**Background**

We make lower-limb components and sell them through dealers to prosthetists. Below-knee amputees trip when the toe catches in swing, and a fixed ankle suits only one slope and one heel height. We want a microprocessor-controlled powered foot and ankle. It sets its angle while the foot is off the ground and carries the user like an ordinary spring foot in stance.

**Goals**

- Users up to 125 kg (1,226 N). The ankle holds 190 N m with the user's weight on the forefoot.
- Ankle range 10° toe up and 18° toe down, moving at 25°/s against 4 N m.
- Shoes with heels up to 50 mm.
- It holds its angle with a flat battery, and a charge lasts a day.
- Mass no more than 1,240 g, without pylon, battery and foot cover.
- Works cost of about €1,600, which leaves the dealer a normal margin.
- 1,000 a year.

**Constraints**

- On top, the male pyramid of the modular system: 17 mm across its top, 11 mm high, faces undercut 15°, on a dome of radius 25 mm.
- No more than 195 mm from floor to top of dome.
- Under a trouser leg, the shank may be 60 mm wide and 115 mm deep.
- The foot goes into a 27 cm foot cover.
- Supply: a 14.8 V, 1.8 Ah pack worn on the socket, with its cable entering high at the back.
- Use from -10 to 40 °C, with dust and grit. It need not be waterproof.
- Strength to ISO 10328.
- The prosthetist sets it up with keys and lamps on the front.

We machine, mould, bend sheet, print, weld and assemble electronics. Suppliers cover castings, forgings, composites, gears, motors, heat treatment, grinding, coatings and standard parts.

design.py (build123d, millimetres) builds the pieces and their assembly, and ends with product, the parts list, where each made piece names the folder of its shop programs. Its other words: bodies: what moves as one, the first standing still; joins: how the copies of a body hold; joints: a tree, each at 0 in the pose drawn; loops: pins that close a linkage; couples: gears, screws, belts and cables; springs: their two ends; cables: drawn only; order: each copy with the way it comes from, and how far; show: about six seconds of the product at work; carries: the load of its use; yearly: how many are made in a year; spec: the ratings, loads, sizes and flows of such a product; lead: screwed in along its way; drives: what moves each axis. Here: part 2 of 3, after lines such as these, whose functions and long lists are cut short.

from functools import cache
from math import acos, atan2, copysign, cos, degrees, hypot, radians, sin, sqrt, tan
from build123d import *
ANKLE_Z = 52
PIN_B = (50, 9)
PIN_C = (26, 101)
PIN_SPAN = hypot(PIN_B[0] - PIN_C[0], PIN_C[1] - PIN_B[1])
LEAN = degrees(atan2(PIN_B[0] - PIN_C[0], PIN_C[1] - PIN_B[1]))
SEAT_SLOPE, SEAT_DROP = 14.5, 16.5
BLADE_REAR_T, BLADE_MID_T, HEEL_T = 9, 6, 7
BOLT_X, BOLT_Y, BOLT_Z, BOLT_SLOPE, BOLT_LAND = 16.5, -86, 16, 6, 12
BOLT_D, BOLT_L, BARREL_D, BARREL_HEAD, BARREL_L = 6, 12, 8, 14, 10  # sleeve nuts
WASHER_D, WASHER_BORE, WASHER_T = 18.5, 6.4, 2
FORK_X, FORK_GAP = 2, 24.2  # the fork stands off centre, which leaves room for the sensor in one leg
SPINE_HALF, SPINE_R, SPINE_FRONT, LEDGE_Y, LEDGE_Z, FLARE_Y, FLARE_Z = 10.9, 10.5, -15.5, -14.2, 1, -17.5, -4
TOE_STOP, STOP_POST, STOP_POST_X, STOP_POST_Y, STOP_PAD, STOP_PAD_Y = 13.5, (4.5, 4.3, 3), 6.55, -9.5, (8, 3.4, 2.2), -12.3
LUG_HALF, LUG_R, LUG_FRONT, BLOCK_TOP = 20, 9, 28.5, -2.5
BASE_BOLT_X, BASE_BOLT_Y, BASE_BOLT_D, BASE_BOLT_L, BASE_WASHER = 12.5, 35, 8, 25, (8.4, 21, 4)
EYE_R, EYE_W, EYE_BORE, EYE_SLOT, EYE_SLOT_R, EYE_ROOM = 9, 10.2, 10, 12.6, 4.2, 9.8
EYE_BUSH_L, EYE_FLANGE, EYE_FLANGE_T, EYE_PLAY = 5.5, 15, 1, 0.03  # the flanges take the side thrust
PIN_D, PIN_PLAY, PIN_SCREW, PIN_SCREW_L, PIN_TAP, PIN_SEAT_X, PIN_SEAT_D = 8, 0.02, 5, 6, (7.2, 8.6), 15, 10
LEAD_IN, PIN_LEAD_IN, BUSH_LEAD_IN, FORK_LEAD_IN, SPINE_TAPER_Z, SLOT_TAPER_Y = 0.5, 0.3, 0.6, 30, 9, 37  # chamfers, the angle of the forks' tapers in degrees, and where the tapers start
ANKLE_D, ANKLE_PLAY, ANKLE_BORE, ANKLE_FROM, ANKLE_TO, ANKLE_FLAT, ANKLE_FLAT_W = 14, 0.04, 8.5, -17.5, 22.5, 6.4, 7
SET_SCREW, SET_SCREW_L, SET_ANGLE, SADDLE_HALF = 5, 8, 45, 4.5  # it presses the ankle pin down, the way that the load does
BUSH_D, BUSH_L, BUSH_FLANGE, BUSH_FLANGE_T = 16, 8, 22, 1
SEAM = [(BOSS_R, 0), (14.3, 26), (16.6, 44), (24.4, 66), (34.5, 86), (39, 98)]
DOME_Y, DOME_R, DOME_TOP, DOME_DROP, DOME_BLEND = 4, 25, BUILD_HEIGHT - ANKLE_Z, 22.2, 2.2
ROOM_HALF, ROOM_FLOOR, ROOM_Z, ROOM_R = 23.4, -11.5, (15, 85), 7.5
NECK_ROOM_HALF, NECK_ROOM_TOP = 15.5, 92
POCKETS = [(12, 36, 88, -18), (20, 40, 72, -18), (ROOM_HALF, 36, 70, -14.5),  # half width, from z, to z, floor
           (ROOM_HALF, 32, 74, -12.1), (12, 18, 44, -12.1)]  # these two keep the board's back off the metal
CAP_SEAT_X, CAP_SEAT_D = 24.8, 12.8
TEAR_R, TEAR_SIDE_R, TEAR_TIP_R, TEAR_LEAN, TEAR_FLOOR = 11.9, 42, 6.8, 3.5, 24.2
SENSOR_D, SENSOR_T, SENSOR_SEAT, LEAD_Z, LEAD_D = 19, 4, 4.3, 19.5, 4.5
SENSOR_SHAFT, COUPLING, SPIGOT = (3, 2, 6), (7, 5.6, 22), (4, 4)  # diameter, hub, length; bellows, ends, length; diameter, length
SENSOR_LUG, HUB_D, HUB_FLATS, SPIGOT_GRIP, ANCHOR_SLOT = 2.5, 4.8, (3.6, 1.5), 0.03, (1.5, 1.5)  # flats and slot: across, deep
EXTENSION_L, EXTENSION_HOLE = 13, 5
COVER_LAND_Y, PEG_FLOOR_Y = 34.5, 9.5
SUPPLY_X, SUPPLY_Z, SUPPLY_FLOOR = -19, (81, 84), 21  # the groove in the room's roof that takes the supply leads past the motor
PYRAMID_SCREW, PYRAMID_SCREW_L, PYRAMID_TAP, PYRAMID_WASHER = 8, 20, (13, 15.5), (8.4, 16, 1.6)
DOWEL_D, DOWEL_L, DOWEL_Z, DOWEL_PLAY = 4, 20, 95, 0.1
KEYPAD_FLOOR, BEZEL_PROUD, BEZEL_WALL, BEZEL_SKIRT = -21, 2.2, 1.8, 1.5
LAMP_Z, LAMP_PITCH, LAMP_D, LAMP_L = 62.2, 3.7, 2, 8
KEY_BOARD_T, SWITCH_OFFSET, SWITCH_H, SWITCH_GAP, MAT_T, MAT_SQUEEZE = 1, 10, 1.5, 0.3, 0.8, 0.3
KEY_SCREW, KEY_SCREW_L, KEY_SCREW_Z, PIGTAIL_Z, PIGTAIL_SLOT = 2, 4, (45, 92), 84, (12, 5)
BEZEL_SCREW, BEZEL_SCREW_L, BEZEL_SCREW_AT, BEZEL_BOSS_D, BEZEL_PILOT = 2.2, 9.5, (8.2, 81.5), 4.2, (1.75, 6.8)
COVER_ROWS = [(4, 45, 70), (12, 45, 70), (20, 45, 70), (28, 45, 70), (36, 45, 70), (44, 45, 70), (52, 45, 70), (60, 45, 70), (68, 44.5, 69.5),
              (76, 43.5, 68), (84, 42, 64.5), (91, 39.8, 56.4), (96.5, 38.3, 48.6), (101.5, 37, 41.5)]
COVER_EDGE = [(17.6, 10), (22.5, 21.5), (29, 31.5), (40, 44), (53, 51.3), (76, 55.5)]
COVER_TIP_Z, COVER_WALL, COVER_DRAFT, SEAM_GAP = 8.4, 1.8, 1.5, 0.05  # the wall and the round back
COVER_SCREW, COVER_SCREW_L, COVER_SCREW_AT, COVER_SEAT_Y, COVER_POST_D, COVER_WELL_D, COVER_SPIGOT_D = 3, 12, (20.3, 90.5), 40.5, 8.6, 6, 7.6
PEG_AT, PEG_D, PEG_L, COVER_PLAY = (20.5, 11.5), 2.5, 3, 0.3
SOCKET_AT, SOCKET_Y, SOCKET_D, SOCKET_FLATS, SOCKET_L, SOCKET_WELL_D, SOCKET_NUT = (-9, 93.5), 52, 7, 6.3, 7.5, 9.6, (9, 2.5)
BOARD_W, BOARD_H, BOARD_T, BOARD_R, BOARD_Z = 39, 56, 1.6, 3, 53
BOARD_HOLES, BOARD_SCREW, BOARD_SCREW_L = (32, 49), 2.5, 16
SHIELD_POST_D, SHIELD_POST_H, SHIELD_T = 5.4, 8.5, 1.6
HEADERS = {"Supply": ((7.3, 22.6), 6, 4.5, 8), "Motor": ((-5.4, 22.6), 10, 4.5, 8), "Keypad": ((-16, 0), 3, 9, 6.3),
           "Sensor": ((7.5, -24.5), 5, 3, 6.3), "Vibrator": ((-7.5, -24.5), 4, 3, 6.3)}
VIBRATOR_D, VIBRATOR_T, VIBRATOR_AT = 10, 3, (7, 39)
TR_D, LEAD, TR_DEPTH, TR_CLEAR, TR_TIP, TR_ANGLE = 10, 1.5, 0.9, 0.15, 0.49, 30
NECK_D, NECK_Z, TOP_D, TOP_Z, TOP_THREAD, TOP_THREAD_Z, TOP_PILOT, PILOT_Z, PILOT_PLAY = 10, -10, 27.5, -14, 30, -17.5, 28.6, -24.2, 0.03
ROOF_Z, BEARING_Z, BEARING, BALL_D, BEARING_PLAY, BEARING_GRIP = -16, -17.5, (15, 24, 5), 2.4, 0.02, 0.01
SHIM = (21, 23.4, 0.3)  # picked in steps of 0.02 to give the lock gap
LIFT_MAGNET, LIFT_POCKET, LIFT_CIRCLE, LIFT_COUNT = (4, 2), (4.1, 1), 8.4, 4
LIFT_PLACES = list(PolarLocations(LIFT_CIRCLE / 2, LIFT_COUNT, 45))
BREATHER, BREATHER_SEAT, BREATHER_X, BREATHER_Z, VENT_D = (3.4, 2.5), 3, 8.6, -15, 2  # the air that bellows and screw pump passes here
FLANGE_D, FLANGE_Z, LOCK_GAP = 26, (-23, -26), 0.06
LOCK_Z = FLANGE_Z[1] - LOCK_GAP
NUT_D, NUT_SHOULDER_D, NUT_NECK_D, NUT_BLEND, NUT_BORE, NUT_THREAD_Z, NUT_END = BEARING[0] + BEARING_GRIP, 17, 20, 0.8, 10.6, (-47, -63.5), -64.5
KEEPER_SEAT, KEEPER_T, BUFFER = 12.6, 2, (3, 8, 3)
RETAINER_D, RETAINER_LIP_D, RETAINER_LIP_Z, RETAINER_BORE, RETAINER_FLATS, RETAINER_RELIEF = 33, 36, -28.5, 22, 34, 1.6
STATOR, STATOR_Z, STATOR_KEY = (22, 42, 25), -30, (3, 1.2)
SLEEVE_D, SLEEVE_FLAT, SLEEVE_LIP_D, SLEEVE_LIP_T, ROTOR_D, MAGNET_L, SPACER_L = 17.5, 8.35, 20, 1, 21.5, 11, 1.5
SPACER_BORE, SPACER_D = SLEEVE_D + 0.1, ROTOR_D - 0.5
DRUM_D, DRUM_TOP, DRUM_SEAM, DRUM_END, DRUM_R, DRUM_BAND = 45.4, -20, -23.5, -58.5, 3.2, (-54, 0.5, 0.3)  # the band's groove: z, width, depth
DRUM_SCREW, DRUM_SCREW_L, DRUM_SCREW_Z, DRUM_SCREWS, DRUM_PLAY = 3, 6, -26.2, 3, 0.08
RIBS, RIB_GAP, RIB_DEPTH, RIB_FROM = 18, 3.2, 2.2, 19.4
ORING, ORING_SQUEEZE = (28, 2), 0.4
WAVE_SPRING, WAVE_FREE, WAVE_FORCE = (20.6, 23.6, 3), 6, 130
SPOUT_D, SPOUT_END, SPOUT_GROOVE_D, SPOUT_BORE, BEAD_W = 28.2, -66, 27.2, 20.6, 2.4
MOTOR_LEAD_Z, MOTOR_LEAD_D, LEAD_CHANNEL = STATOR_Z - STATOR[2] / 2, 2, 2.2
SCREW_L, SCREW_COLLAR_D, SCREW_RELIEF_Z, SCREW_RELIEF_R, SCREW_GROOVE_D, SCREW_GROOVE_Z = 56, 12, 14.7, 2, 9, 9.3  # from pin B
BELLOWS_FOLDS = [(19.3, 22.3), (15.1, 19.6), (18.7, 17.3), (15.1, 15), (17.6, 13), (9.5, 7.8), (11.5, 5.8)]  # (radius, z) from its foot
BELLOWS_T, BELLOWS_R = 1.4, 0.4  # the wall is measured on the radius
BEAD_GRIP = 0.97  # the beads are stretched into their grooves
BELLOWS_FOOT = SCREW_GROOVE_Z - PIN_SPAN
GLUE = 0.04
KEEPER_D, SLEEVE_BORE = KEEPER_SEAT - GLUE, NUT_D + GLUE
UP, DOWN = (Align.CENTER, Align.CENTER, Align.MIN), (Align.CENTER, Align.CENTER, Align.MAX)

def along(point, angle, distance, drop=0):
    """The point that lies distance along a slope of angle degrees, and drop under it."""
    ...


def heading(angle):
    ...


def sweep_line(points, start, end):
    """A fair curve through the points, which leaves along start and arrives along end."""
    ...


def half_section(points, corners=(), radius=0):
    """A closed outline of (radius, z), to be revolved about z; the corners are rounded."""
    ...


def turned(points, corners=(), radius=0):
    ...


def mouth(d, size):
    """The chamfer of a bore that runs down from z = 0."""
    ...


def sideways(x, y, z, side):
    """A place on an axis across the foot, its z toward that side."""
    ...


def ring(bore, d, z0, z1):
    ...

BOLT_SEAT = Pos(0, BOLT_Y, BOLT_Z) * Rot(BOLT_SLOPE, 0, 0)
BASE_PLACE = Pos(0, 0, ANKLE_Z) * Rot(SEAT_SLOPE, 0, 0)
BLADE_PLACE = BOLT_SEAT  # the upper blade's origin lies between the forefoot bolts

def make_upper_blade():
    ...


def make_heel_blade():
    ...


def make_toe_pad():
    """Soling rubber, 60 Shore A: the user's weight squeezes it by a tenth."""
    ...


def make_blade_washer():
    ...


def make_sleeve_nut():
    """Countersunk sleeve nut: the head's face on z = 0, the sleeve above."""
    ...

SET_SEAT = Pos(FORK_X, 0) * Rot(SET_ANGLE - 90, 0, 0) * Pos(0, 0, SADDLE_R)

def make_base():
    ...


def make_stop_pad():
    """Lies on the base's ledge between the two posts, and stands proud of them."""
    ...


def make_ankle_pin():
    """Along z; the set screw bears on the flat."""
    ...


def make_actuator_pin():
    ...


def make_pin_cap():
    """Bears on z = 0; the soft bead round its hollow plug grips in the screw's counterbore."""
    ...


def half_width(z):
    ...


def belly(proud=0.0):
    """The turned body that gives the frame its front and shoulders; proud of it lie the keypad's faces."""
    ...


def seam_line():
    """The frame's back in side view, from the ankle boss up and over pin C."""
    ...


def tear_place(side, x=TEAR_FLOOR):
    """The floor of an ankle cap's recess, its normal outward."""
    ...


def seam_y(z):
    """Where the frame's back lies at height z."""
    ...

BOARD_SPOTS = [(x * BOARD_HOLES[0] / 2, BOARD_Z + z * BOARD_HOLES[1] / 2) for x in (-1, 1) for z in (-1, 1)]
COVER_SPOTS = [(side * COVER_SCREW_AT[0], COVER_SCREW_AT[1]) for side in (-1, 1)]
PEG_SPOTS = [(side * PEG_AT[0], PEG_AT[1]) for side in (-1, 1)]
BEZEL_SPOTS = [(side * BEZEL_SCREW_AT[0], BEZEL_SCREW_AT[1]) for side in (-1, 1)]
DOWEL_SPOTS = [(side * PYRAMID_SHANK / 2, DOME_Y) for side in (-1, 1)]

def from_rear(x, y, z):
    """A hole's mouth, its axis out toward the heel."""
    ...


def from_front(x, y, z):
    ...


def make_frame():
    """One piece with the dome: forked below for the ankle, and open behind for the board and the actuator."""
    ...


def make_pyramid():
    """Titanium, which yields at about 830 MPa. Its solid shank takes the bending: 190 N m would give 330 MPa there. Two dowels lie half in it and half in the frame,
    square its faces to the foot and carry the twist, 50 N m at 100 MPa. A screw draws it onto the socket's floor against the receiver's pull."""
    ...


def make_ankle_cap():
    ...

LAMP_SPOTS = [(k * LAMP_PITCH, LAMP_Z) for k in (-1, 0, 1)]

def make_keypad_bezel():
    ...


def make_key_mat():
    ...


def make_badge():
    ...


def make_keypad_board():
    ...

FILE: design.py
# ================================================================ rear cover
def cover_section(z, start, back, wall):
    """A level section: two sides that run on from the frame's and lean in by the draft, and a round back."""
    lean, front, bulge = tan(radians(COVER_DRAFT)), 0, 0.55
    seam = seam_y(min(z, SEAM[-1][1] - 1))
    x0, x1 = (half_width(z) - wall - (y - seam) * lean for y in (front, start))
    depth = back - start
    half = [(x1, start, z), (x1 - bulge * depth * lean, start + bulge * depth, z), (bulge * x1, back, z), (0, back, z)]
    other = [(-x, y, z) for x, y, z in half[::-1]]
    return Wire([Edge.make_line((x0, front, z), half[0]), Edge.make_bezier(*half), Edge.make_bezier(*other),
                 Edge.make_line(other[-1], (-x0, front, z)), Edge.make_line((-x0, front, z), (x0, front, z))])


@cache
def cover_body(wall=0.0):
    """The cover's outside, or with a wall the room inside it."""
    sections = []
    for k, (z, start, back) in enumerate(COVER_ROWS):
        below, above = COVER_ROWS[max(k - 1, 0)], COVER_ROWS[min(k + 1, len(COVER_ROWS) - 1)]
        inward = wall * hypot(1, (above[2] - below[2]) / (above[0] - below[0]))
        sections.append(cover_section(min(z, COVER_ROWS[-1][0] - wall), start - inward + wall, back - inward, wall))
    return Solid.make_loft(sections)


def ahead_of_seam(reach=60):
    """All that lies on the frame's side of the seam."""
    seam = seam_line().moved(Pos(SEAM_GAP, 0))
    with BuildSketch(Plane.YZ) as side:
        with BuildLine():
            add(seam)
            Polyline(seam @ 1, (-20, (seam @ 1).Y), (-20, -10), ((seam @ 0).X, -10), seam @ 0)
        make_face()
    return extrude(side.sketch, amount=reach, both=True, mode=Mode.PRIVATE)


def below_edge(reach=60):
    """All that lies under the cover's lower edge, where the base and the bellows swing."""
    with BuildSketch(Plane.YZ) as side:
        with BuildLine():
            sweep_line(COVER_EDGE, heading(62), heading(8))
            Polyline(COVER_EDGE[-1], (COVER_EDGE[-1][0], -5), (5, -5), (5, COVER_TIP_Z - 2), (COVER_EDGE[0][0] - 1.2, COVER_TIP_Z), COVER_EDGE[0])
        make_face()
    return extrude(side.sketch, amount=reach, both=True, mode=Mode.PRIVATE)


def cone_along_y(x, z, y0, y1, d0, draft):
    """A boss or bore along the pull, d0 across at y0, which widens by draft toward y1."""
    d1 = d0 + 2 * abs(y1 - y0) * tan(radians(draft))
    return Solid.make_cone(d0 / 2, d1 / 2, abs(y1 - y0), Plane((x, y0, z), z_dir=(0, y1 - y0, 0)))


def cover_outside():
    """The outside with the socket's boss, down to the lower edge."""
    body, below = cover_body(), below_edge()
    with BuildPart() as outside:
        add(body)
        add(cone_along_y(*SOCKET_AT, SOCKET_Y + 2, 36, SOCKET_WELL_D + 3, 3))
        add(below, mode=Mode.SUBTRACT)
        split(bisect_by=Plane((0, 30, COVER_ROWS[-1][0]), z_dir=(0, tan(radians(COVER_DRAFT)), 1)), keep=Keep.BOTTOM)
    return outside.part


def cover_inside():
    """The room inside, less the screw posts, the pads at the tips and the floor of the socket's well."""
    room, below = cover_body(COVER_WALL), below_edge()
    with BuildPart() as inside:
        add(room)
        add([cone_along_y(x, z, 25, 70, COVER_POST_D - 0.4, 1) for x, z in COVER_SPOTS], mode=Mode.SUBTRACT)
        add(cone_along_y(*SOCKET_AT, SOCKET_Y - COVER_WALL, 70, SOCKET_WELL_D + 3, 2), mode=Mode.SUBTRACT)
        add(cone_along_y(*SOCKET_AT, SOCKET_Y - COVER_WALL, 30, SOCKET_WELL_D + 0.6, 1))
        add([cone_along_y(x + copysign(2.2, x), z - 1.5, 5, 28, 9, 1.5) for x, z in PEG_SPOTS], mode=Mode.SUBTRACT)
        add(below, mode=Mode.SUBTRACT)
    return inside.part


def cover_holes():
    """The wells of the screws and of the socket, open to the back; two flats in its hole key the socket."""
    holes = [cone_along_y(x, z, COVER_SEAT_Y, 70, COVER_WELL_D, 1) for x, z in COVER_SPOTS]
    holes += [cone_along_y(x, z, COVER_LAND_Y - 1, COVER_SEAT_Y + 1, COVER_SCREW + 0.35, 0.6) for x, z in COVER_SPOTS]
    flats = Solid.make_box(SOCKET_FLATS + 0.1, 10, 10).moved(Pos(SOCKET_AT[0] - (SOCKET_FLATS + 0.1) / 2, SOCKET_Y - 5, SOCKET_AT[1] - 5))
    return [*holes, cone_along_y(*SOCKET_AT, SOCKET_Y, 70, SOCKET_WELL_D, 2), cone_along_y(*SOCKET_AT, SOCKET_Y - 3, SOCKET_Y + 1, SOCKET_D + 0.1, 1) & flats]


def cover_pegs():
    """The pegs at the tips, and the spigots through which the screws clamp square onto the frame."""
    pegs = [cone_along_y(x, z, PEG_FLOOR_Y + 1, PEG_FLOOR_Y + 2 + PEG_L, PEG_D, 0.6) for x, z in PEG_SPOTS]
    return pegs + [cone_along_y(x, z, COVER_LAND_Y, COVER_SEAT_Y - 1, COVER_SPIGOT_D, 0.6) for x, z in COVER_SPOTS]


@cache
def make_rear_cover():
    outside, inside, ahead = cover_outside(), cover_inside(), ahead_of_seam()
    with BuildPart() as cover:
        add(outside)
        add(inside, mode=Mode.SUBTRACT)
        add(ahead, mode=Mode.SUBTRACT)
        add(cover_pegs())
        add(cover_holes(), mode=Mode.SUBTRACT)
    return cover.part


# ================================================================ control board and its cover
def make_control_board():
    with BuildPart() as board:
        with BuildSketch():
            RectangleRounded(BOARD_W, BOARD_H, BOARD_R)
            with GridLocations(*BOARD_HOLES, 2, 2):
                Circle(BOARD_SCREW / 2 + 0.1, mode=Mode.SUBTRACT)
        extrude(amount=BOARD_T)
    return board.part


def board_cover_outline(inset=0.0):
    """A plate over the board, cut back at the plugs."""
    with BuildSketch() as outline:
        RectangleRounded(BOARD_W - 2 * inset, BOARD_H - 2 * inset, BOARD_R - inset)
        with GridLocations(0, BOARD_H, 1, 2):
            RectangleRounded(25 + 2 * inset, 19 + 2 * inset, 2 + inset, mode=Mode.SUBTRACT)
        with Locations((-BOARD_W / 2, HEADERS["Keypad"][0][1])):
            RectangleRounded(14 + 2 * inset, 14 + 2 * inset, 2 + inset, mode=Mode.SUBTRACT)
    return outline.sketch


def make_board_cover():
    """Stands on four posts, through which the board's screws pass."""
    outline = board_cover_outline()
    with BuildPart() as cover:
        extrude(Plane.XY.offset(SHIELD_POST_H) * outline, amount=SHIELD_T, dir=(0, 0, 1))
        with GridLocations(*BOARD_HOLES, 2, 2):
            Cone(SHIELD_POST_D / 2 - 0.15, SHIELD_POST_D / 2, SHIELD_POST_H, align=UP)
            Cone(BOARD_SCREW / 2 + 0.3, BOARD_SCREW / 2 + 0.15, SHIELD_POST_H + SHIELD_T, align=UP, mode=Mode.SUBTRACT)
    return cover.part


# ================================================================ angle sensor's drive; z along the ankle axis
SENSOR_BACK = -TEAR_FLOOR + SENSOR_SEAT - SENSOR_T
SENSOR_FACE = SENSOR_BACK + SENSOR_T
EXTENSION_FROM = SENSOR_FACE + SENSOR_SHAFT[1]
EXTENSION_TO = EXTENSION_FROM + EXTENSION_L
ANCHOR_FROM = EXTENSION_TO + COUPLING[2]


def extension_profile():
    r, end = (SPIGOT[0] + SPIGOT_GRIP) / 2, EXTENSION_TO + SPIGOT[1]
    return [(r - 0.4, end), (r, end - 0.4), (r, EXTENSION_TO), (2.5, EXTENSION_TO), (3, EXTENSION_FROM + 5), (3, EXTENSION_FROM)]


def make_sensor_extension():
    """Its slot takes the flats of the sensor's hub."""
    bore, deep, outside = SENSOR_SHAFT[0] / 2, EXTENSION_FROM + EXTENSION_HOLE, extension_profile()
    with BuildPart() as extension:
        revolve(half_section([(0, outside[0][1]), *outside, (bore, EXTENSION_FROM), (bore, deep), (0, deep + 0.36 * bore)]), Axis.Z)
        with Locations((0, 0, EXTENSION_FROM)):
            Box(10, HUB_FLATS[0] + GLUE, HUB_FLATS[1], align=UP, mode=Mode.SUBTRACT)
    return extension.part


def anchor_profile():
    r, plug, tip = (SPIGOT[0] + SPIGOT_GRIP) / 2, ANKLE_BORE / 2 - GLUE / 2, ANCHOR_FROM - SPIGOT[1]
    return [(r - 0.4, tip), (r, tip + 0.4), (r, ANCHOR_FROM), (plug - 0.4, ANCHOR_FROM), (plug, ANCHOR_FROM + 0.4), (plug, ANKLE_TO), (5, ANKLE_TO), (5, ANKLE_TO + 1)]


def make_coupling_anchor():
    """With the ankle at neutral it is turned by its slot until the wiper reads mid-track, and then bonded."""
    outside = anchor_profile()
    with BuildPart() as anchor:
        revolve(half_section([(0, outside[0][1]), *outside, (0, outside[-1][1])]), Axis.Z)
        with Locations((0, 0, outside[-1][1])):
            Box(12, *ANCHOR_SLOT, align=DOWN, mode=Mode.SUBTRACT)
    return anchor.part


def make_coupling():
    """Metal bellows coupling; its slotted ends spring onto the spigots."""
    big, end, length = COUPLING[0] / 2, COUPLING[1] / 2, COUPLING[2]
    folds = [(big - 0.5 * (k % 2), 7 + 0.5 * k) for k in range(17)]
    with BuildPart() as coupling:
        revolve(half_section([(SPIGOT[0] / 2, 0), (end, 0), (end, 7), *folds, (end, length - 7), (end, length), (SPIGOT[0] / 2, length)]), Axis.Z)
        with Locations((0, 0, 0), (0, 0, length)):
            Box(10, 0.8, 7, mode=Mode.SUBTRACT)
    return coupling.part


# ================================================================ actuator
def ball_eye(way):
    """Half section of a ball eye and its neck, which leaves along way * z."""
    neck_z = way * sqrt(EYE_R**2 - (NECK_D / 2) ** 2)
    ThreePointArc((0, -way * EYE_R), (EYE_R, 0), (NECK_D / 2, neck_z))
    return (NECK_D / 2, neck_z)


def eye_cuts():
    """The two flats, and the bushes' bore with its lead-ins; the flats end under the lugs."""
    lead_in = mouth(EYE_BORE, LEAD_IN)
    with BuildPart() as cuts:
        with Locations(*[(side * (EYE_W / 2 + 3), 0, 0) for side in (-1, 1)]):
            Box(6, 20, 2 * EYE_R)
        Cylinder(EYE_BORE / 2, 20, rotation=(0, 90, 0))
        add([sideways(side * EYE_W / 2, 0, 0, side) * lead_in for side in (-1, 1)])
    return cuts.part


def top_unit_outside():
    thread, pilot = TOP_THREAD / 2, (TOP_PILOT - PILOT_PLAY) / 2
    return [(NECK_D / 2, NECK_Z), (TOP_D / 2, TOP_Z), (TOP_D / 2, TOP_THREAD_Z + 1.25), (thread, TOP_THREAD_Z), (thread, PILOT_Z + 1.1), (pilot, PILOT_Z + 0.4),
            (pilot, LOCK_Z + 0.4), (pilot - 0.3, LOCK_Z)]


def top_unit_inside():
    seat, chamber, end, floor = (BEARING[1] + BEARING_PLAY) / 2, FLANGE_D / 2 + 0.3, BEARING_Z - BEARING[2], BEARING_Z + SHIM[2]
    return [(chamber, LOCK_Z), (chamber, end), (seat + 0.4, end), (seat, end + 0.4), (seat, floor), (SHIM[0] / 2, floor), (SHIM[0] / 2, ROOF_Z), (0, ROOF_Z)]


def make_top_unit():
    """Carries the eye on pin C, the ball bearing, the lifting magnets and the breather. A pilot below its thread centres the retainer."""
    cuts = eye_cuts()
    with BuildPart() as unit:
        with BuildSketch(Plane.XZ):
            with BuildLine():
                Polyline(ball_eye(-1), *top_unit_outside(), *top_unit_inside(), (0, EYE_R))
            make_face()
        revolve(axis=Axis.Z)
        add(cuts, mode=Mode.SUBTRACT)
        with Locations((0, 0, ROOF_Z)):
            with Locations(*LIFT_PLACES):
                Cylinder(LIFT_POCKET[0] / 2, LIFT_POCKET[1], align=UP, mode=Mode.SUBTRACT)
        with Locations((BREATHER_X, 0, BREATHER_Z)):
            Cylinder(BREATHER_SEAT / 2, 5, align=UP, mode=Mode.SUBTRACT)
            Cylinder(VENT_D / 2, 3, mode=Mode.SUBTRACT)
    return unit.part


STATOR_END = STATOR_Z - STATOR[2]
COVER_FLOOR = STATOR_END - ORING[1] + ORING_SQUEEZE
SPRING_TOP = COVER_FLOOR - BEARING[2]
SLEEVE_TOP, SLEEVE_END = STATOR_Z - 0.4, COVER_FLOOR
MAGNET_TOP = SLEEVE_TOP - SLEEVE_LIP_T
NUT_ROOTS = [(NUT_NECK_D / 2, FLANGE_Z[1]), (NUT_D / 2, SLEEVE_TOP)]


def nut_outside():
    r, step, flange, shoulder = NUT_D / 2, NUT_SHOULDER_D / 2, FLANGE_D / 2, BEARING_Z - BEARING[2]
    return [(r - 0.3, BEARING_Z), (r, BEARING_Z - 0.5), (r, shoulder), (step, shoulder), (step, FLANGE_Z[0]), (flange, FLANGE_Z[0]),
            (flange, FLANGE_Z[1]), NUT_ROOTS[0], (NUT_NECK_D / 2, SLEEVE_TOP), NUT_ROOTS[1], (r, NUT_END + 0.8), (r - 0.3, NUT_END)]


def thread_groove(root, way, z0, z1):
    """The turns of a trapezoidal groove from z0 past z1; its root lies at that radius, and it opens outward (1) or inward (-1)."""
    reach = TR_DEPTH + 0.3
    mouth = TR_TIP / 2 + reach * tan(radians(TR_ANGLE / 2))
    section = Face(Wire.make_polygon([(root, 0, -TR_TIP / 2), (root + way * reach, 0, -mouth), (root + way * reach, 0, mouth), (root, 0, TR_TIP / 2)]))
    turn = Solid.sweep(section, Edge.make_helix(LEAD, LEAD, root), is_frenet=True)
    return [Pos(0, 0, z0 + k * LEAD) * turn for k in range(int((z1 - z0) / LEAD) + 1)]


def nut_inside():
    bore, core, seat, floor = NUT_BORE / 2, TR_D / 2 - LEAD / 2, KEEPER_SEAT / 2, BEARING_Z - KEEPER_T
    return [(bore, NUT_END), (bore, NUT_THREAD_Z[1]), (core, NUT_THREAD_Z[1]), (core, NUT_THREAD_Z[0]), (bore, NUT_THREAD_Z[0]), (bore, floor), (seat, floor), (seat, BEARING_Z)]


NUT_GROOVE_Z = NUT_THREAD_Z[1] - LEAD


@cache
def make_rotor_nut():
    groove = thread_groove(TR_D / 2 + TR_CLEAR, -1, NUT_GROOVE_Z, NUT_THREAD_Z[0] + 1)
    with BuildPart() as nut:
        revolve(half_section(nut_outside() + nut_inside(), NUT_ROOTS, NUT_BLEND), Axis.Z)
        for turn in groove:
            add(turn, clean=False, mode=Mode.SUBTRACT)
    return nut.part


def make_keeper():
    """Steel plug in the top of the nut, on which the lifting magnets pull. The screw's tip meets its rubber buffer a degree past the toe's lowest, and cannot wedge."""
    r = KEEPER_D / 2
    return turned([(VENT_D / 2, -KEEPER_T), (r - 0.3, -KEEPER_T), (r, -KEEPER_T + 0.3), (r, 0), (VENT_D / 2, 0)])


RETAINER_TOP, RETAINER_THREAD_END = TOP_THREAD_Z - 0.5, PILOT_Z + RETAINER_RELIEF


def retainer_profile():
    r, thread, pilot, top = (RETAINER_D - PILOT_PLAY) / 2, TOP_THREAD / 2, TOP_PILOT / 2, RETAINER_TOP
    return [(RETAINER_BORE / 2, STATOR_Z + 0.2), (RETAINER_LIP_D / 2, STATOR_Z + 0.2), (RETAINER_LIP_D / 2, RETAINER_LIP_Z), (r, RETAINER_LIP_Z), (r, top - 0.4), (r - 0.4, top),
            (thread, top), (thread, RETAINER_THREAD_END), (thread + 0.15, RETAINER_THREAD_END), (thread + 0.15, PILOT_Z), (pilot, PILOT_Z), (pilot, LOCK_Z), (RETAINER_BORE / 2, LOCK_Z)]


def make_retainer():
    """Its bore passes over the rotor's magnets, so that it and the nut can be changed."""
    with BuildPart() as retainer:
        revolve(half_section(retainer_profile()), Axis.Z)
        with Locations(*[(side * (RETAINER_FLATS / 2 + 2), 0, STATOR_Z) for side in (-1, 1)]):
            Box(4, 30, 2 * (RETAINER_LIP_Z - STATOR_Z), mode=Mode.SUBTRACT)
    return retainer.part


def sleeve_outside():
    r = SLEEVE_D / 2
    return [(r - 0.3, SLEEVE_END), (r, SLEEVE_END + 0.8), (r, MAGNET_TOP), (SLEEVE_LIP_D / 2, MAGNET_TOP), (SLEEVE_LIP_D / 2, SLEEVE_TOP)]


SLEEVE_MOUTH = NUT_BLEND - 0.2


def make_rotor_sleeve():
    """Back iron of the magnets, and the lower bearing's shoulder. Its flat keys both magnets, pole over pole."""
    bore = SLEEVE_BORE / 2
    with BuildPart() as sleeve:
        revolve(half_section([(bore, SLEEVE_END), *sleeve_outside(), (bore + SLEEVE_MOUTH, SLEEVE_TOP), (bore, SLEEVE_TOP - SLEEVE_MOUTH)]), Axis.Z)
        with Locations((SLEEVE_FLAT, 0, MAGNET_TOP)):
            Box(2, 10, 30, align=(Align.MIN, Align.CENTER, Align.MAX), mode=Mode.SUBTRACT)
    return sleeve.part


def make_magnet_spacer():
    return ring(SPACER_BORE, SPACER_D, 0, SPACER_L)


def ribbed(profile, corner, z):
    """A turned end of the motor's drum: its rim rounded, with gaps milled between the ribs down to z."""
    with BuildPart() as end:
        with BuildSketch(Plane.XZ) as section:
            Polygon(*profile, align=None)
            fillet(section.vertices().sort_by_distance((*corner, 0))[0], DRUM_R)
        revolve(axis=Axis.Z)
        with BuildSketch(Plane.XY.offset(z)):
            with PolarLocations(RIB_FROM + 4, RIBS):
                SlotCenterToCenter(8, RIB_GAP)
        extrude(amount=2 * (corner[1] - z), mode=Mode.SUBTRACT)
    return end.part


# Three set screws clamp the cap to the retainer with the motor's lead forward; their outer ends pin the cover to the cap.
DRUM_SCREW_SEATS = [Rot(0, 0, k * 360 / DRUM_SCREWS) * from_rear(0, 0, DRUM_SCREW_Z) for k in range(DRUM_SCREWS)]


def motor_cap_profile():
    r, spigot, bore, lip = DRUM_D / 2, (STATOR[1] - DRUM_PLAY) / 2, RETAINER_D / 2, RETAINER_LIP_D / 2 + 0.3
    return [(bore, DRUM_TOP), (r, DRUM_TOP), (r, DRUM_SEAM), (spigot, DRUM_SEAM), (spigot, STATOR_Z + LEAD_IN), (spigot - LEAD_IN, STATOR_Z),
            (lip, STATOR_Z), (lip, RETAINER_LIP_Z), (bore + 0.3, RETAINER_LIP_Z), (bore, RETAINER_LIP_Z + 0.3)]


def make_motor_cap():
    """Its spigot centres the cover by the bore that holds the stator, and its notch keys the stator."""
    end = ribbed(motor_cap_profile(), (DRUM_D / 2, DRUM_TOP), DRUM_TOP - RIB_DEPTH)
    with BuildPart() as cap:
        add(end)
        with Locations(*DRUM_SCREW_SEATS):
            Cylinder(DRUM_SCREW / 2, DRUM_D / 2, align=UP, mode=Mode.SUBTRACT)
        with Locations((0, -STATOR[1] / 2, STATOR_Z)):
            Box(STATOR_KEY[0], 8, STATOR_KEY[1], align=UP, mode=Mode.SUBTRACT)
    return cap.part


ORING_R = (ORING[0] + ORING[1]) / 2


def motor_cover_outside():
    r, spout, groove, (z, width, depth) = DRUM_D / 2, SPOUT_D / 2, SPOUT_GROOVE_D / 2, DRUM_BAND
    return [(r, DRUM_SEAM), (r, z + width), (r - depth, z + width), (r - depth, z), (r, z), (r, DRUM_END),
            (groove, DRUM_END), (groove, DRUM_END - BEAD_W - 0.2), (spout, DRUM_END - BEAD_W - 0.2), (spout, SPOUT_END + 0.6), (spout - 0.6, SPOUT_END)]


def motor_cover_inside():
    seat, stator, step, floor = (BEARING[1] + BEARING_PLAY) / 2, STATOR[1] / 2, ORING_R + 0.65 * ORING[1], SPRING_TOP - WAVE_SPRING[2]
    return [(SPOUT_BORE / 2, SPOUT_END), (SPOUT_BORE / 2, floor), (seat, floor), (seat, COVER_FLOOR - 0.4), (seat + 0.3, COVER_FLOOR), (step, COVER_FLOOR),
            (step, STATOR_END - 0.3), (stator, STATOR_END - 0.3), (stator, DRUM_SEAM - 0.4), (stator + 0.3, DRUM_SEAM)]


def make_motor_cover():
    drum = ribbed(motor_cover_outside() + motor_cover_inside(), (DRUM_D / 2, DRUM_END), DRUM_END + RIB_DEPTH)
    with BuildPart() as cover:
        add(drum)
        with Locations(from_front(0, -STATOR[1] / 2 + 2, MOTOR_LEAD_Z)):
            Cylinder(LEAD_D / 2, 10, align=UP, mode=Mode.SUBTRACT)
        with Locations(*DRUM_SCREW_SEATS):
            Cylinder(DRUM_SCREW / 2 + 0.05, DRUM_D, align=UP, mode=Mode.SUBTRACT)
    return cover.part


def screw_outside():
    r, core, groove, collar = TR_D / 2, TR_D / 2 - TR_DEPTH - 0.1, SCREW_GROOVE_D / 2, SCREW_COLLAR_D / 2
    return [(NECK_D / 2, SCREW_GROOVE_Z), (groove, SCREW_GROOVE_Z), (groove, SCREW_GROOVE_Z + BEAD_W), (collar, SCREW_GROOVE_Z + BEAD_W),
            (collar, SCREW_RELIEF_Z), (r, SCREW_RELIEF_Z), (r, SCREW_L - r + core), (core, SCREW_L)]


@cache
def make_lead_screw():
    cuts = eye_cuts()
    groove = thread_groove(TR_D / 2 - TR_DEPTH, 1, SCREW_RELIEF_Z, SCREW_L + 1)
    with BuildPart() as screw:
        with BuildSketch(Plane.XZ):
            with BuildLine():
                Polyline(ball_eye(1), *screw_outside(), (0, SCREW_L), (0, -EYE_R))
            make_face()
            with Locations((SCREW_COLLAR_D / 2, SCREW_RELIEF_Z)):
                Circle(SCREW_RELIEF_R, mode=Mode.SUBTRACT)
        revolve(axis=Axis.Z)
        add(cuts, mode=Mode.SUBTRACT)
        for turn in groove:
            add(turn, clean=False, mode=Mode.SUBTRACT)
    return screw.part


def bellows_sides():
    """Inner and outer line of the bellows, from the bead on the motor cover to the bead on the screw."""
    top, foot = DRUM_END - 0.1 - BELLOWS_FOOT, 0
    big, small = BEAD_GRIP * SPOUT_GROOVE_D / 2, BEAD_GRIP * SCREW_GROOVE_D / 2
    inner = [(big, top), (big, top - BEAD_W), (big + 1.5, top - BEAD_W), *[(r - BELLOWS_T / 2, z) for r, z in BELLOWS_FOLDS], (small + 1.8, foot + BEAD_W), (small, foot + BEAD_W), (small, foot)]
    outer = [(big + 2.8, top), (big + 2.8, top - BEAD_W), *[(r + BELLOWS_T / 2, z) for r, z in BELLOWS_FOLDS], (small + 3.3, foot + BEAD_W), (small + 2.5, foot)]
    return inner, outer


def make_bellows():
    inner, outer = bellows_sides()
    with BuildPart() as bellows:
        with BuildSketch(Plane.XZ) as section:
            Polygon(*inner, *outer[::-1], align=None)
            fillet([v for v in section.vertices() if any(abs(v.Y - z) < 1e-6 for _, z in BELLOWS_FOLDS)], BELLOWS_R)
        revolve(axis=Axis.Z)
    return bellows.part


# ================================================================ bought parts
def make_screw(d, length, head_d, head_h, socket, domed=False):
    """Socket screw: the head bears on z = 0."""
    r, head = d / 2, head_d / 2
    crown = [(head, 0.15 * head_h), (0.9 * head, 0.4 * head_h), (0.4 * head, head_h)] if domed else [(head, 0.9 * head_h), (head - 0.1 * head_h, head_h)]
    with BuildPart() as screw:
        revolve(half_section([(0, -length), (0.76 * r, -length), (r, -length + 0.12 * d), (r, 0), (head, 0), *crown, (0, head_h)]), Axis.Z)
        with BuildSketch(Plane.XY.offset(head_h)):
            RegularPolygon(socket / 2, 6, major_radius=False)
        extrude(amount=-0.55 * head_h, mode=Mode.SUBTRACT)
    return screw.part


def make_hexagon_bolt():
    r = BOLT_D / 2
    with BuildPart() as bolt:
        with BuildSketch():
            RegularPolygon(5, 6, major_radius=False)
        extrude(amount=4)
        revolve(half_section([(0, 0), (5, 0), (6, 0.8), (6, 3.2), (5, 4), (0, 4)]), Axis.Z, mode=Mode.INTERSECT)
        revolve(half_section([(0, 0), (r, 0), (r, -BOLT_L + 0.6), (r - 0.6, -BOLT_L), (0, -BOLT_L)]), Axis.Z)
    return bolt.part


def make_set_screw(d, length, socket):
    r, tip = d / 2, 0.12 * d
    with BuildPart() as screw:
        revolve(half_section([(0, 0), (r, 0), (r, tip - length), (r - tip, -length), (0, -length)]), Axis.Z)
        with BuildSketch():
            RegularPolygon(socket / 2, 6, major_radius=False)
        extrude(amount=-0.35 * length, mode=Mode.SUBTRACT)
    return screw.part


def make_tapping_screw():
    """Pan head with a cross recess: it bears on z = 0."""
    r, end = BEZEL_SCREW / 2, -BEZEL_SCREW_L
    with BuildPart() as screw:
        revolve(half_section([(0, end), (0.2, end), (r, end + 1.76), (r, 0), (2.1, 0), (2.1, 1.06), (1.4, 1.8), (0, 1.8)]), Axis.Z)
        with Locations(*[Pos(0, 0, 0.85) * Rot(0, 0, turn) for turn in (0, 90)]):
            Box(2, 0.5, 1, align=UP, mode=Mode.SUBTRACT)
    return screw.part


def make_dowel():
    with BuildPart() as dowel:
        Cylinder(DOWEL_D / 2, DOWEL_L, align=UP)
        chamfer(dowel.edges().filter_by(GeomType.CIRCLE), 0.4)
    return dowel.part


def make_bush(bore, d, length, flange, flange_t):
    """Flanged plain bush: the flange's outer face on z = 0."""
    return turned([(bore / 2 + 0.3, 0), (flange / 2, 0), (flange / 2, flange_t), (d / 2, flange_t), (d / 2, length - 0.4), (d / 2 - 0.3, length), (bore / 2, length), (bore / 2, 0.3)])


def make_angle_sensor():
    """Its terminal lug lies in the lead's slot, and keys it to the frame."""
    r, bore = SENSOR_D / 2, SENSOR_SHAFT[0] / 2 + 0.05
    with BuildPart() as sensor:
        revolve(half_section([(0, SENSOR_BACK), (r, SENSOR_BACK), (r, SENSOR_FACE - 1), (r - 1, SENSOR_FACE), (bore, SENSOR_FACE), (bore, SENSOR_BACK + 1), (0, SENSOR_BACK + 1)]), Axis.Z)
        with Locations((r, 0, SENSOR_BACK)):
            Box(2 * SENSOR_LUG, LEAD_D - 0.1, SENSOR_T - 1, align=UP)
    return sensor.part

def make_sensor_shaft():
    r, hub, step, end = SENSOR_SHAFT[0] / 2, HUB_D / 2, EXTENSION_FROM + HUB_FLATS[1], SENSOR_FACE + SENSOR_SHAFT[2]
    with BuildPart() as shaft:
        revolve(half_section([(0, SENSOR_BACK + 1.1), (r, SENSOR_BACK + 1.1), (r, SENSOR_FACE + 0.1), (hub, SENSOR_FACE + 0.1), (hub, step),
                              (r - GLUE / 2, step), (r - GLUE / 2, end - 0.4), (r - 0.4, end), (0, end)]), Axis.Z)
        with Locations(*[(0, side * (HUB_FLATS[0] / 2 + 1), EXTENSION_FROM - 0.2) for side in (-1, 1)]):
            Box(HUB_D, 2, 2 * HUB_FLATS[1], align=UP, mode=Mode.SUBTRACT)
    return shaft.part


def make_stator():
    """Laminated, wound and potted, with a key on top; the lead lies in a channel while the stator slides in."""
    bore, r, length = STATOR[0] / 2, STATOR[1] / 2 - 0.03, STATOR[2]
    with BuildPart() as stator:
        revolve(half_section([(bore, 0), (r - 0.4, 0), (r, 0.4), (r, length), (bore, length)]), Axis.Z)
        with Locations((0, -STATOR[1] / 2)):
            Box(LEAD_CHANNEL, 2 * LEAD_CHANNEL, (length + LEAD_CHANNEL) / 2, align=UP, mode=Mode.SUBTRACT)
        with Locations((0, 1.4 - r, length)):
            Box(STATOR_KEY[0] - 0.1, 2, STATOR_KEY[1] - 0.2, align=UP)
    return stator.part


def make_rotor_magnet():
    """The flat in its bore lies under a north pole."""
    with BuildPart() as magnet:
        with BuildSketch():
            Circle(ROTOR_D / 2)
            Circle((SLEEVE_D + GLUE) / 2, mode=Mode.SUBTRACT)
            with Locations((SLEEVE_FLAT + GLUE / 2, 0)):
                Rectangle(1, 6, align=(Align.MIN, Align.CENTER))
        extrude(amount=MAGNET_L)
    return magnet.part


def make_bearing():
    bore, d, width = BEARING
    balls, track = (Pos(0, 0, width / 2) * Torus((bore + d) / 4, BALL_D / 2 + play) for play in (0, 0.03))
    return ring(18.3, d, 0, width) - track, ring(bore, 17.9, 0, width) + balls


def make_wave_spring():
    return ring(*WAVE_SPRING[:2], 0, WAVE_SPRING[2])


def make_grommet():
    """Its flange bears on z = 0."""
    bore, r, wall = MOTOR_LEAD_D / 2, LEAD_D / 2 + 0.2, (DRUM_D - STATOR[1]) / 2 - 0.1
    return turned([(bore, -wall), (r, -wall), (r, 0), (r + 1, 0), (r + 1, 0.8), (bore + 0.6, 1.5), (bore, 1.5)])


def make_o_ring():
    with BuildPart() as seal:
        Torus(ORING_R, ORING[1] / 2)
    return seal.part


def make_header(width, depth, height):
    """A board header with its keyed plug in it."""
    with BuildPart() as header:
        Box(width, depth, 0.7 * height, align=UP)
        Box(width - 0.8, depth - 0.8, height, align=UP)
    return header.part


def make_socket():
    """Keyed push-pull socket: its flange bears on z = 0."""
    r = SOCKET_D / 2
    with BuildPart() as socket:
        revolve(half_section([(0, -SOCKET_L), (r - 1, -SOCKET_L), (r - 1, -6), (r, -6), (r, 0), (r + 0.8, 0), (r + 0.8, 1), (2.2, 1), (2.2, -5), (0, -5)]), Axis.Z)
        with Locations((0, 2.2, 1)):
            Box(1, 1.2, 4, align=DOWN, mode=Mode.SUBTRACT)
        with GridLocations(SOCKET_FLATS + 2, 0, 2, 1):
            Box(2, SOCKET_D, SOCKET_L, align=DOWN, mode=Mode.SUBTRACT)
    return socket.part


def make_socket_nut():
    """Slotted ring nut: a tubular key of its own diameter drives it."""
    d, height = SOCKET_NUT
    with BuildPart() as nut:
        revolve(half_section([(SOCKET_D / 2, 0), (d / 2, 0), (d / 2, height), (SOCKET_D / 2, height)]), Axis.Z)
        with Locations((0, 0, height)):
            Box(d + 1, 1.2, 0.8, align=DOWN, mode=Mode.SUBTRACT)
    return nut.part


def disc(d, height):
    return turned([(0, 0), (d / 2, 0), (d / 2, height), (0, height)])


# ================================================================ assembly
SHANK = Pos(0, 0, ANKLE_Z)
ANKLE = SHANK * Rot(0, 90, 0)
ACTUATOR = SHANK * Pos(0, *PIN_C) * Rot(LEAN, 0, 0)
BOARD = SHANK * Plane((0, ROOM_FLOOR, BOARD_Z), (-1, 0, 0), (0, 1, 0)).location
KEY_BOARD = SHANK * Plane((0, KEYPAD_FLOOR, LAMP_Z), (1, 0, 0), (0, -1, 0)).location
SIDES = (-1, 1)
NUT_TURN = (NUT_GROOVE_Z - (SCREW_RELIEF_Z - PIN_SPAN + LEAD / 2)) % LEAD * 360 / LEAD  # brings the nut's groove over the screw's ridge


def on_pin(pin, side, x):
    """A place on an actuator pin's axis, its z outward."""
    return SHANK * sideways(side * x, *pin, side)


def lamp_face(x):
    """Where a light pipe ends, flush with the bezel."""
    return belly(BEZEL_PROUD).find_intersection_points(Axis((x, -60, LAMP_Z), (0, 1, 0)))[0][0].Y


if __name__ == "__main__":
    ankle_bush, eye_bush = make_bush(ANKLE_D, BUSH_D, BUSH_L, BUSH_FLANGE, BUSH_FLANGE_T), make_bush(PIN_D - PIN_PLAY + EYE_PLAY, EYE_BORE, EYE_BUSH_L, EYE_FLANGE, EYE_FLANGE_T)
    actuator_pin, pin_cap, ankle_cap, dowel = make_actuator_pin(), make_pin_cap(), make_ankle_cap(), make_dowel()
    drum_screw, bezel_screw, (outer_ring, inner_ring) = make_set_screw(DRUM_SCREW, DRUM_SCREW_L, 1.5), make_tapping_screw(), make_bearing()
    blade_washer, blade_bolt, sleeve_nut, base_washer = make_blade_washer(), make_hexagon_bolt(), make_sleeve_nut(), ring(*BASE_WASHER[:2], 0, BASE_WASHER[2])
    base_bolt, pin_screw = make_screw(BASE_BOLT_D, BASE_BOLT_L, 14, 4.4, 5, True), make_screw(PIN_SCREW, PIN_SCREW_L, 9.5, 2.75, 3, True)
    cover_screw, board_screw, key_screw = make_screw(COVER_SCREW, COVER_SCREW_L, 5.5, 3, 2.5), make_screw(BOARD_SCREW, BOARD_SCREW_L, 4.5, 2.5, 2), make_screw(KEY_SCREW, KEY_SCREW_L, 3.8, 2, 1.5)
    lift_magnet, rotor_magnet, light_pipe = disc(*LIFT_MAGNET), make_rotor_magnet(), disc(LAMP_D, LAMP_L)
    under_base = [BASE_PLACE * Pos(side * BASE_BOLT_X, BASE_BOLT_Y, -SEAT_DROP - BLADE_REAR_T) * Rot(180, 0, 0) for side in SIDES]
    header = {name: BOARD * Pos(*at, BOARD_T) * make_header(*size) for name, (at, *size) in HEADERS.items()}
    assembly = Compound(children=[
        BLADE_PLACE * make_upper_blade(),  # Upper blade-1
        Location() * make_heel_blade(),  # Heel blade-1
        BLADE_PLACE * make_toe_pad(),  # Toe pad-1
        *[BOLT_SEAT * Pos(side * BOLT_X, 0) * blade_washer for side in SIDES],  # Blade washer
        *[BOLT_SEAT * Pos(side * BOLT_X, 0, WASHER_T) * Rot(0, 0, turn) * blade_bolt for side, turn in zip(SIDES, (40, 10))],  # Blade bolt, thread lock
        *[BOLT_SEAT * Pos(side * BOLT_X, 0, -BLADE_MID_T - HEEL_T) * sleeve_nut for side in SIDES],  # Sleeve nut
        BASE_PLACE * make_base(),  # Base-1
        BASE_PLACE * Pos(FORK_X, STOP_PAD_Y, LEDGE_Z) * make_stop_pad(),  # Stop pad-1
        *[place * base_washer for place in under_base],  # Base washer
        *[place * Pos(0, 0, BASE_WASHER[2]) * base_bolt for place in under_base],  # Base bolt, thread lock
        BASE_PLACE * Rot(90 + SET_ANGLE, 0, 0) * Rot(0, 90, 0) * make_ankle_pin(),  # Ankle pin-1
        BASE_PLACE * SET_SEAT * make_set_screw(SET_SCREW, SET_SCREW_L, 2.5),  # Set screw, thread lock-1
        ANKLE * make_coupling_anchor(),  # Coupling anchor-1
        ANKLE * Pos(0, 0, EXTENSION_TO) * make_coupling(),  # Coupling-1
        ANKLE * make_sensor_extension(),  # Sensor extension-1
        ANKLE * make_sensor_shaft(),  # Sensor shaft-1
        ANKLE * Rot(0, 0, 180 - TEAR_LEAN) * make_angle_sensor(),  # Angle sensor-1
        SHANK * make_frame(),  # Frame-1
        SHANK * Pos(0, DOME_Y, DOME_TOP) * make_pyramid(),  # Pyramid-1
        *[SHANK * Pos(x, y, DOWEL_Z) * dowel for x, y in DOWEL_SPOTS],  # Pyramid dowel
        SHANK * Pos(0, DOME_Y, NECK_ROOM_TOP - PYRAMID_WASHER[2]) * ring(*PYRAMID_WASHER[:2], 0, PYRAMID_WASHER[2]),  # Pyramid washer-1
        SHANK * Pos(0, DOME_Y, NECK_ROOM_TOP - PYRAMID_WASHER[2]) * Rot(180, 0, 0) * make_screw(PYRAMID_SCREW, PYRAMID_SCREW_L, 13, 8, 6),  # Pyramid screw, thread lock-1
        *[SHANK * sideways(FORK_X + side * (FORK_GAP / 2 - BUSH_FLANGE_T), 0, 0, side) * ankle_bush for side in SIDES],  # Ankle bush
        *[SHANK * tear_place(side).location * ankle_cap for side in SIDES],  # Ankle cap
        *[on_pin(pin, 1, 0) * actuator_pin for pin in (PIN_B, PIN_C)],  # Actuator pin
        *[on_pin(pin, -side, -EYE_W / 2 - EYE_FLANGE_T) * eye_bush for pin in (PIN_B, PIN_C) for side in SIDES],  # Eye bush
        *[on_pin(pin, side, PIN_SEAT_X) * pin_screw for pin in (PIN_B, PIN_C) for side in SIDES],  # Pin screw, thread lock
        *[on_pin(pin, side, x) * pin_cap for pin, x in ((PIN_B, LUG_HALF), (PIN_C, CAP_SEAT_X)) for side in SIDES],  # Pin cap
        SHANK * make_keypad_bezel(),  # Keypad bezel-1
        SHANK * make_key_mat(),  # Key mat-1
        SHANK * make_badge(),  # Badge-1
        *[SHANK * from_rear(x, lamp_face(x), z) * light_pipe for x, z in LAMP_SPOTS],  # Light pipe
        KEY_BOARD * make_keypad_board(),  # Keypad board-1
        *[KEY_BOARD * Pos(0, z - LAMP_Z, KEY_BOARD_T) * key_screw for z in KEY_SCREW_Z],  # Keypad screw, locking patch
        *[SHANK * from_rear(x, POCKETS[0][3], z) * bezel_screw for x, z in BEZEL_SPOTS],  # Bezel screw
        BOARD * make_control_board(),  # Control board-1
        header["Supply"],  # Supply plug-1
        header["Motor"],  # Motor plug-1
        header["Keypad"],  # Keypad plug-1
        header["Sensor"],  # Sensor plug-1
        header["Vibrator"],  # Vibrator plug-1
        BOARD * Pos(0, 0, BOARD_T) * make_board_cover(),  # Board cover-1
        *[SHANK * from_rear(x, ROOM_FLOOR + BOARD_T + SHIELD_POST_H + SHIELD_T, z) * board_screw for x, z in BOARD_SPOTS],  # Board screw, locking patch
        SHANK * Pos(ROOM_HALF, *VIBRATOR_AT) * Rot(0, -90, 0) * disc(VIBRATOR_D, VIBRATOR_T),  # Vibrator-1
        SHANK * make_rear_cover(),  # Rear cover-1
        *[SHANK * from_rear(x, COVER_SEAT_Y, z) * cover_screw for x, z in COVER_SPOTS],  # Cover screw, locking patch
        SHANK * from_rear(SOCKET_AT[0], SOCKET_Y, SOCKET_AT[1]) * make_socket(),  # Battery socket-1
        SHANK * from_front(SOCKET_AT[0], SOCKET_Y - COVER_WALL, SOCKET_AT[1]) * make_socket_nut(),  # Socket nut-1
        ACTUATOR * make_top_unit(),  # Top unit-1
        *[ACTUATOR * Pos(0, 0, ROOF_Z + LIFT_POCKET[1] - LIFT_MAGNET[1]) * place * lift_magnet for place in LIFT_PLACES],  # Lifting magnet
        ACTUATOR * Pos(BREATHER_X, 0, BREATHER_Z) * disc(*BREATHER),  # Breather-1
        ACTUATOR * Pos(0, 0, BEARING_Z - BEARING[2]) * outer_ring,  # Ball bearing outer ring-1
        ACTUATOR * Pos(0, 0, BEARING_Z - BEARING[2]) * inner_ring,  # Ball bearing inner ring-1
        ACTUATOR * Rot(0, 0, NUT_TURN) * make_rotor_nut(),  # Rotor nut-1
        ACTUATOR * Pos(0, 0, BEARING_Z) * make_keeper(),  # Keeper-1
        ACTUATOR * Pos(0, 0, BEARING_Z - KEEPER_T) * ring(*BUFFER[:2], -BUFFER[2], 0),  # Buffer-1
        ACTUATOR * Pos(0, 0, BEARING_Z) * ring(*SHIM[:2], 0, SHIM[2]),  # Shim-1
        ACTUATOR * make_retainer(),  # Retainer-1
        ACTUATOR * make_rotor_sleeve(),  # Rotor sleeve-1
        *[ACTUATOR * Pos(0, 0, MAGNET_TOP - MAGNET_L - k * (MAGNET_L + SPACER_L)) * rotor_magnet for k in range(2)],  # Rotor magnet
        ACTUATOR * Pos(0, 0, MAGNET_TOP - MAGNET_L - SPACER_L) * make_magnet_spacer(),  # Magnet spacer-1
        ACTUATOR * Pos(0, 0, STATOR_END) * make_stator(),  # Stator-1
        ACTUATOR * make_motor_cap(),  # Motor cap-1
        ACTUATOR * make_motor_cover(),  # Motor cover-1
        *[ACTUATOR * seat * Pos(0, 0, (RETAINER_D - PILOT_PLAY) / 2 + DRUM_SCREW_L) * drum_screw for seat in DRUM_SCREW_SEATS],  # Drum screw, thread lock
        ACTUATOR * from_front(0, -DRUM_D / 2, MOTOR_LEAD_Z) * make_grommet(),  # Grommet-1
        ACTUATOR * Pos(0, 0, (STATOR_END + COVER_FLOOR) / 2) * make_o_ring(),  # O-ring-1
        ACTUATOR * Pos(0, 0, SPRING_TOP) * outer_ring,  # Lower bearing outer ring-1
        ACTUATOR * Pos(0, 0, SPRING_TOP) * inner_ring,  # Lower bearing inner ring-1
        ACTUATOR * Pos(0, 0, SPRING_TOP - WAVE_SPRING[2]) * make_wave_spring(),  # Wave spring-1
        ACTUATOR * Pos(0, 0, -PIN_SPAN) * make_lead_screw(),  # Lead screw-1
        ACTUATOR * Pos(0, 0, BELLOWS_FOOT) * make_bellows(),  # Bellows-1
    ])


def made(name, material, finish, **more):
    return {name: {"folder": name.lower().replace(" ", "_"), "material": material, "finish": finish, **more}}


def bought(name, what, **more):
    return {name: {"bought": what, **more}}


def thread(male, d, pitch, start, end):
    return {"male": male, "d": d, "pitch": pitch, "from": list(start), "to": list(end)}


def coaxial(male, d, pitch, z0, z1):
    return thread(male, d, pitch, (0, 0, z0), (0, 0, z1))


def copies(name, *numbers):
    return [f"{name}-{k}" for k in numbers or (1,)]


def ones(*names):
    return [f"{name}-1" for name in names]


def at(place, x=0, y=0, z=0):
    return [round(v, 4) for v in (place * Pos(x, y, z)).position]


def way(place, x=0, y=0, z=0):
    return [round(b - a, 4) for a, b in zip(at(place), at(place, x, y, z))]


def put(names, side=None, travel=30):
    return {"put": names if isinstance(names, list) else [names], **({"from": list(side), "travel": travel} if side else {})}


def lead(d, colour, *points):
    """A cable inside the shank, through (x, y, z, direction) from the ankle axis."""
    return {"d": d, "finish": f"{colour} plastic", "through": [p if p[0] == "motor" else ["shank", at(SHANK, *p[:3]), list(p[3])] for p in points]}


def plug(name):
    """Where a lead enters its plug."""
    (x, y), _, _, height = HEADERS[name]
    return (-x, ROOM_FLOOR + BOARD_T + height, BOARD_Z + y, FRONT)


def span_at(angle):
    """The distance between the actuator's pins with the toe up by angle."""
    y, z = along((0, 0), -angle, PIN_B[0], -PIN_B[1])
    return hypot(y - PIN_C[0], z - PIN_C[1])


SILVER, CHARCOAL, STEEL = "#b4b2a4 paint", "#2e2e31 plastic", "stainless steel"
LEFT, RIGHT, FRONT, REAR = (1, 0, 0), (-1, 0, 0), (0, -1, 0), (0, 1, 0)
RISING, FALLING = (0, 0, 1), (0, 0, -1)
OUT, IN = way(ACTUATOR, z=-1), way(ACTUATOR, z=1)
UNDER_BASE, OVER_BOLTS, UNDER_BOLTS = way(BASE_PLACE, z=-1), way(BOLT_SEAT, z=1), way(BOLT_SEAT, z=-1)
PLUGS = [f"{name} plug-1" for name in HEADERS]
SUPPLY_WAY = [(SOCKET_AT[0], SOCKET_Y - SOCKET_L, SOCKET_AT[1], FRONT), (-10.8, 40.3, 91.6, (-1, -0.7, -1)), (-15.1, 39.8, 86.9, (-0.8, -0.3, -1)),
              (SUPPLY_X, 31, SUPPLY_Z[1] + 0.5, FRONT), (-19.3, SUPPLY_FLOOR, 81.5, (-0.1, -1, -0.6)),
              (-20, 15, 70, FALLING), (-20, 15, 46, FALLING), (-18, 10, 40, (0.4, -1, 0)), (-16, 5, 46, RISING), (-16, 5, 68, RISING), (-12, 6, 75, (1, 0, 0.3)), plug("Supply")]
MOTOR = "frameless stepper motor 42 x 25, 24 steps, 2 phases of 1.5 ohm and 0.8 mH, 1.3 A chopped from 15 V, 0.16 N m to 900 rpm"

product = {
    "name": "Microprocessor-controlled prosthetic ankle and foot",
    "yearly": 1000,
    "pieces": {
        **bought("Upper blade", "forefoot spring of a low-profile carbon-epoxy foot module, size 27, category 7", finish=CHARCOAL, material="carbon fibre", grams=143),
        **bought("Heel blade", "heel spring of a low-profile carbon-epoxy foot module, size 27, category 7", finish=CHARCOAL, material="carbon fibre", grams=87),
        **made("Toe pad", "rubber EPDM", "black rubber"),
        **made("Blade washer", "stainless steel 420", STEEL),
        **made("Base", "aluminium 7075-T6", "#1b1b1d anodised aluminium"),
        **made("Stop pad", "TPU", "black plastic"),
        **made("Frame", "aluminium 6061-T6", "#b4b2a4 anodised aluminium"),
        **made("Pyramid", "titanium Ti-6Al-4V", "grey titanium"),
        **made("Ankle pin", "stainless steel 420", STEEL),
        **made("Actuator pin", "stainless steel 420", STEEL),
        **made("Pin cap", "TPU", "#d2b414 plastic"),
        **made("Ankle cap", "PC-ABS", SILVER),
        **made("Keypad bezel", "PC-ABS", SILVER),
        **made("Key mat", "silicone", "#3d4c50 rubber"),
        **made("Badge", "PC-ABS", "#d6d6cf plastic"),
        **made("Rear cover", "PC-ABS", "#a3a092 paint"),
        **made("Board cover", "PC-ABS", "black plastic"),
        **made("Control board", "FR4", "green"),
        **made("Keypad board", "FR4", "green"),
        **made("Sensor extension", "aluminium 6061-T6", "aluminium"),
        **made("Coupling anchor", "aluminium 6061-T6", "aluminium"),
        **made("Top unit", "titanium Ti-6Al-4V", "grey titanium", threads=[coaxial(True, TOP_THREAD, 1, TOP_THREAD_Z, PILOT_Z + 0.4)]),
        **made("Retainer", "alloy steel 42CrMo4", "nickel", threads=[coaxial(False, TOP_THREAD, 1, RETAINER_TOP, RETAINER_THREAD_END)]),
        **made("Rotor nut", "phosphor bronze", "bronze"),
        **made("Keeper", "stainless steel 430", STEEL),
        **made("Rotor sleeve", "stainless steel 430", STEEL),
        **made("Magnet spacer", "PC", "white plastic"),
        **made("Motor cap", "aluminium 6061-T6", "#1b1b1d anodised aluminium"),
        **made("Motor cover", "aluminium 6061-T6", "#1b1b1d anodised aluminium"),
        **made("Lead screw", "stainless steel 420", STEEL),
        **made("Bellows", "rubber NBR", "black rubber"),
        **bought("Blade bolt, thread lock", f"ISO4017 M{BOLT_D}x{BOLT_L}", finish=STEEL),
        **bought("Sleeve nut", "countersunk sleeve nut M6 x 10, stainless", finish=STEEL, grams=3, threads=[coaxial(False, BOLT_D, 1, 0, BARREL_L)]),
        **bought("Base washer", "DIN 7349 washer for M8, stainless", finish=STEEL, grams=9),
        **bought("Base bolt, thread lock", f"ISO7380 M{BASE_BOLT_D}x{BASE_BOLT_L}", finish=STEEL),
        **bought("Set screw, thread lock", f"ISO4026 M{SET_SCREW}x{SET_SCREW_L}"),
        **bought("Drum screw, thread lock", f"ISO4026 M{DRUM_SCREW}x{DRUM_SCREW_L}", finish=STEEL),
        **bought("Pyramid screw, thread lock", f"ISO4762 M{PYRAMID_SCREW}x{PYRAMID_SCREW_L}", finish=STEEL),
        **bought("Pyramid washer", f"ISO7089 M{PYRAMID_SCREW}", finish=STEEL),
        **bought("Pyramid dowel", f"ISO2338 {DOWEL_D}x{DOWEL_L}", finish=STEEL),
        **bought("Bezel screw", f"TAPPING {BEZEL_SCREW}x{BEZEL_SCREW_L}", finish=STEEL),
        **bought("Pin screw, thread lock", f"ISO7380 M{PIN_SCREW}x{PIN_SCREW_L}", finish=STEEL),
        **bought("Cover screw, locking patch", f"ISO4762 M{COVER_SCREW}x{COVER_SCREW_L}", finish=STEEL),
        **bought("Board screw, locking patch", f"ISO4762 M{BOARD_SCREW}x{BOARD_SCREW_L}"),
        **bought("Keypad screw, locking patch", f"ISO4762 M{KEY_SCREW}x{KEY_SCREW_L}"),
        **bought("Ankle bush", "flanged plain bush 14 x 16 x 8, fibre-filled polymer for 80 MPa (GFM-1416-08)", finish="dark grey plastic", grams=0.8),
        **bought("Eye bush", "flanged plain bush 8 x 10 x 5.5, PTFE-lined bronze", finish="bronze", material="bronze", grams=1.9),
        **bought("Coupling", "metal bellows coupling 7 x 22, slotted spring hubs 4 mm", finish=STEEL, grams=1.5),
        **bought("Angle sensor", "conductive plastic potentiometer 10 k, 19 x 4", finish="black plastic", grams=3),
        **bought("Sensor shaft", "conductive plastic potentiometer 10 k, 19 x 4", finish=STEEL, grams=0.6),
        **bought("Light pipe", "press-in light pipe 2 x 8, ribbed", finish="#30352f plastic", material="PC", grams=0.03),
        **bought("Supply plug", "JST PH header and keyed plug, 2 ways, 2 A", finish="white plastic", grams=0.5),
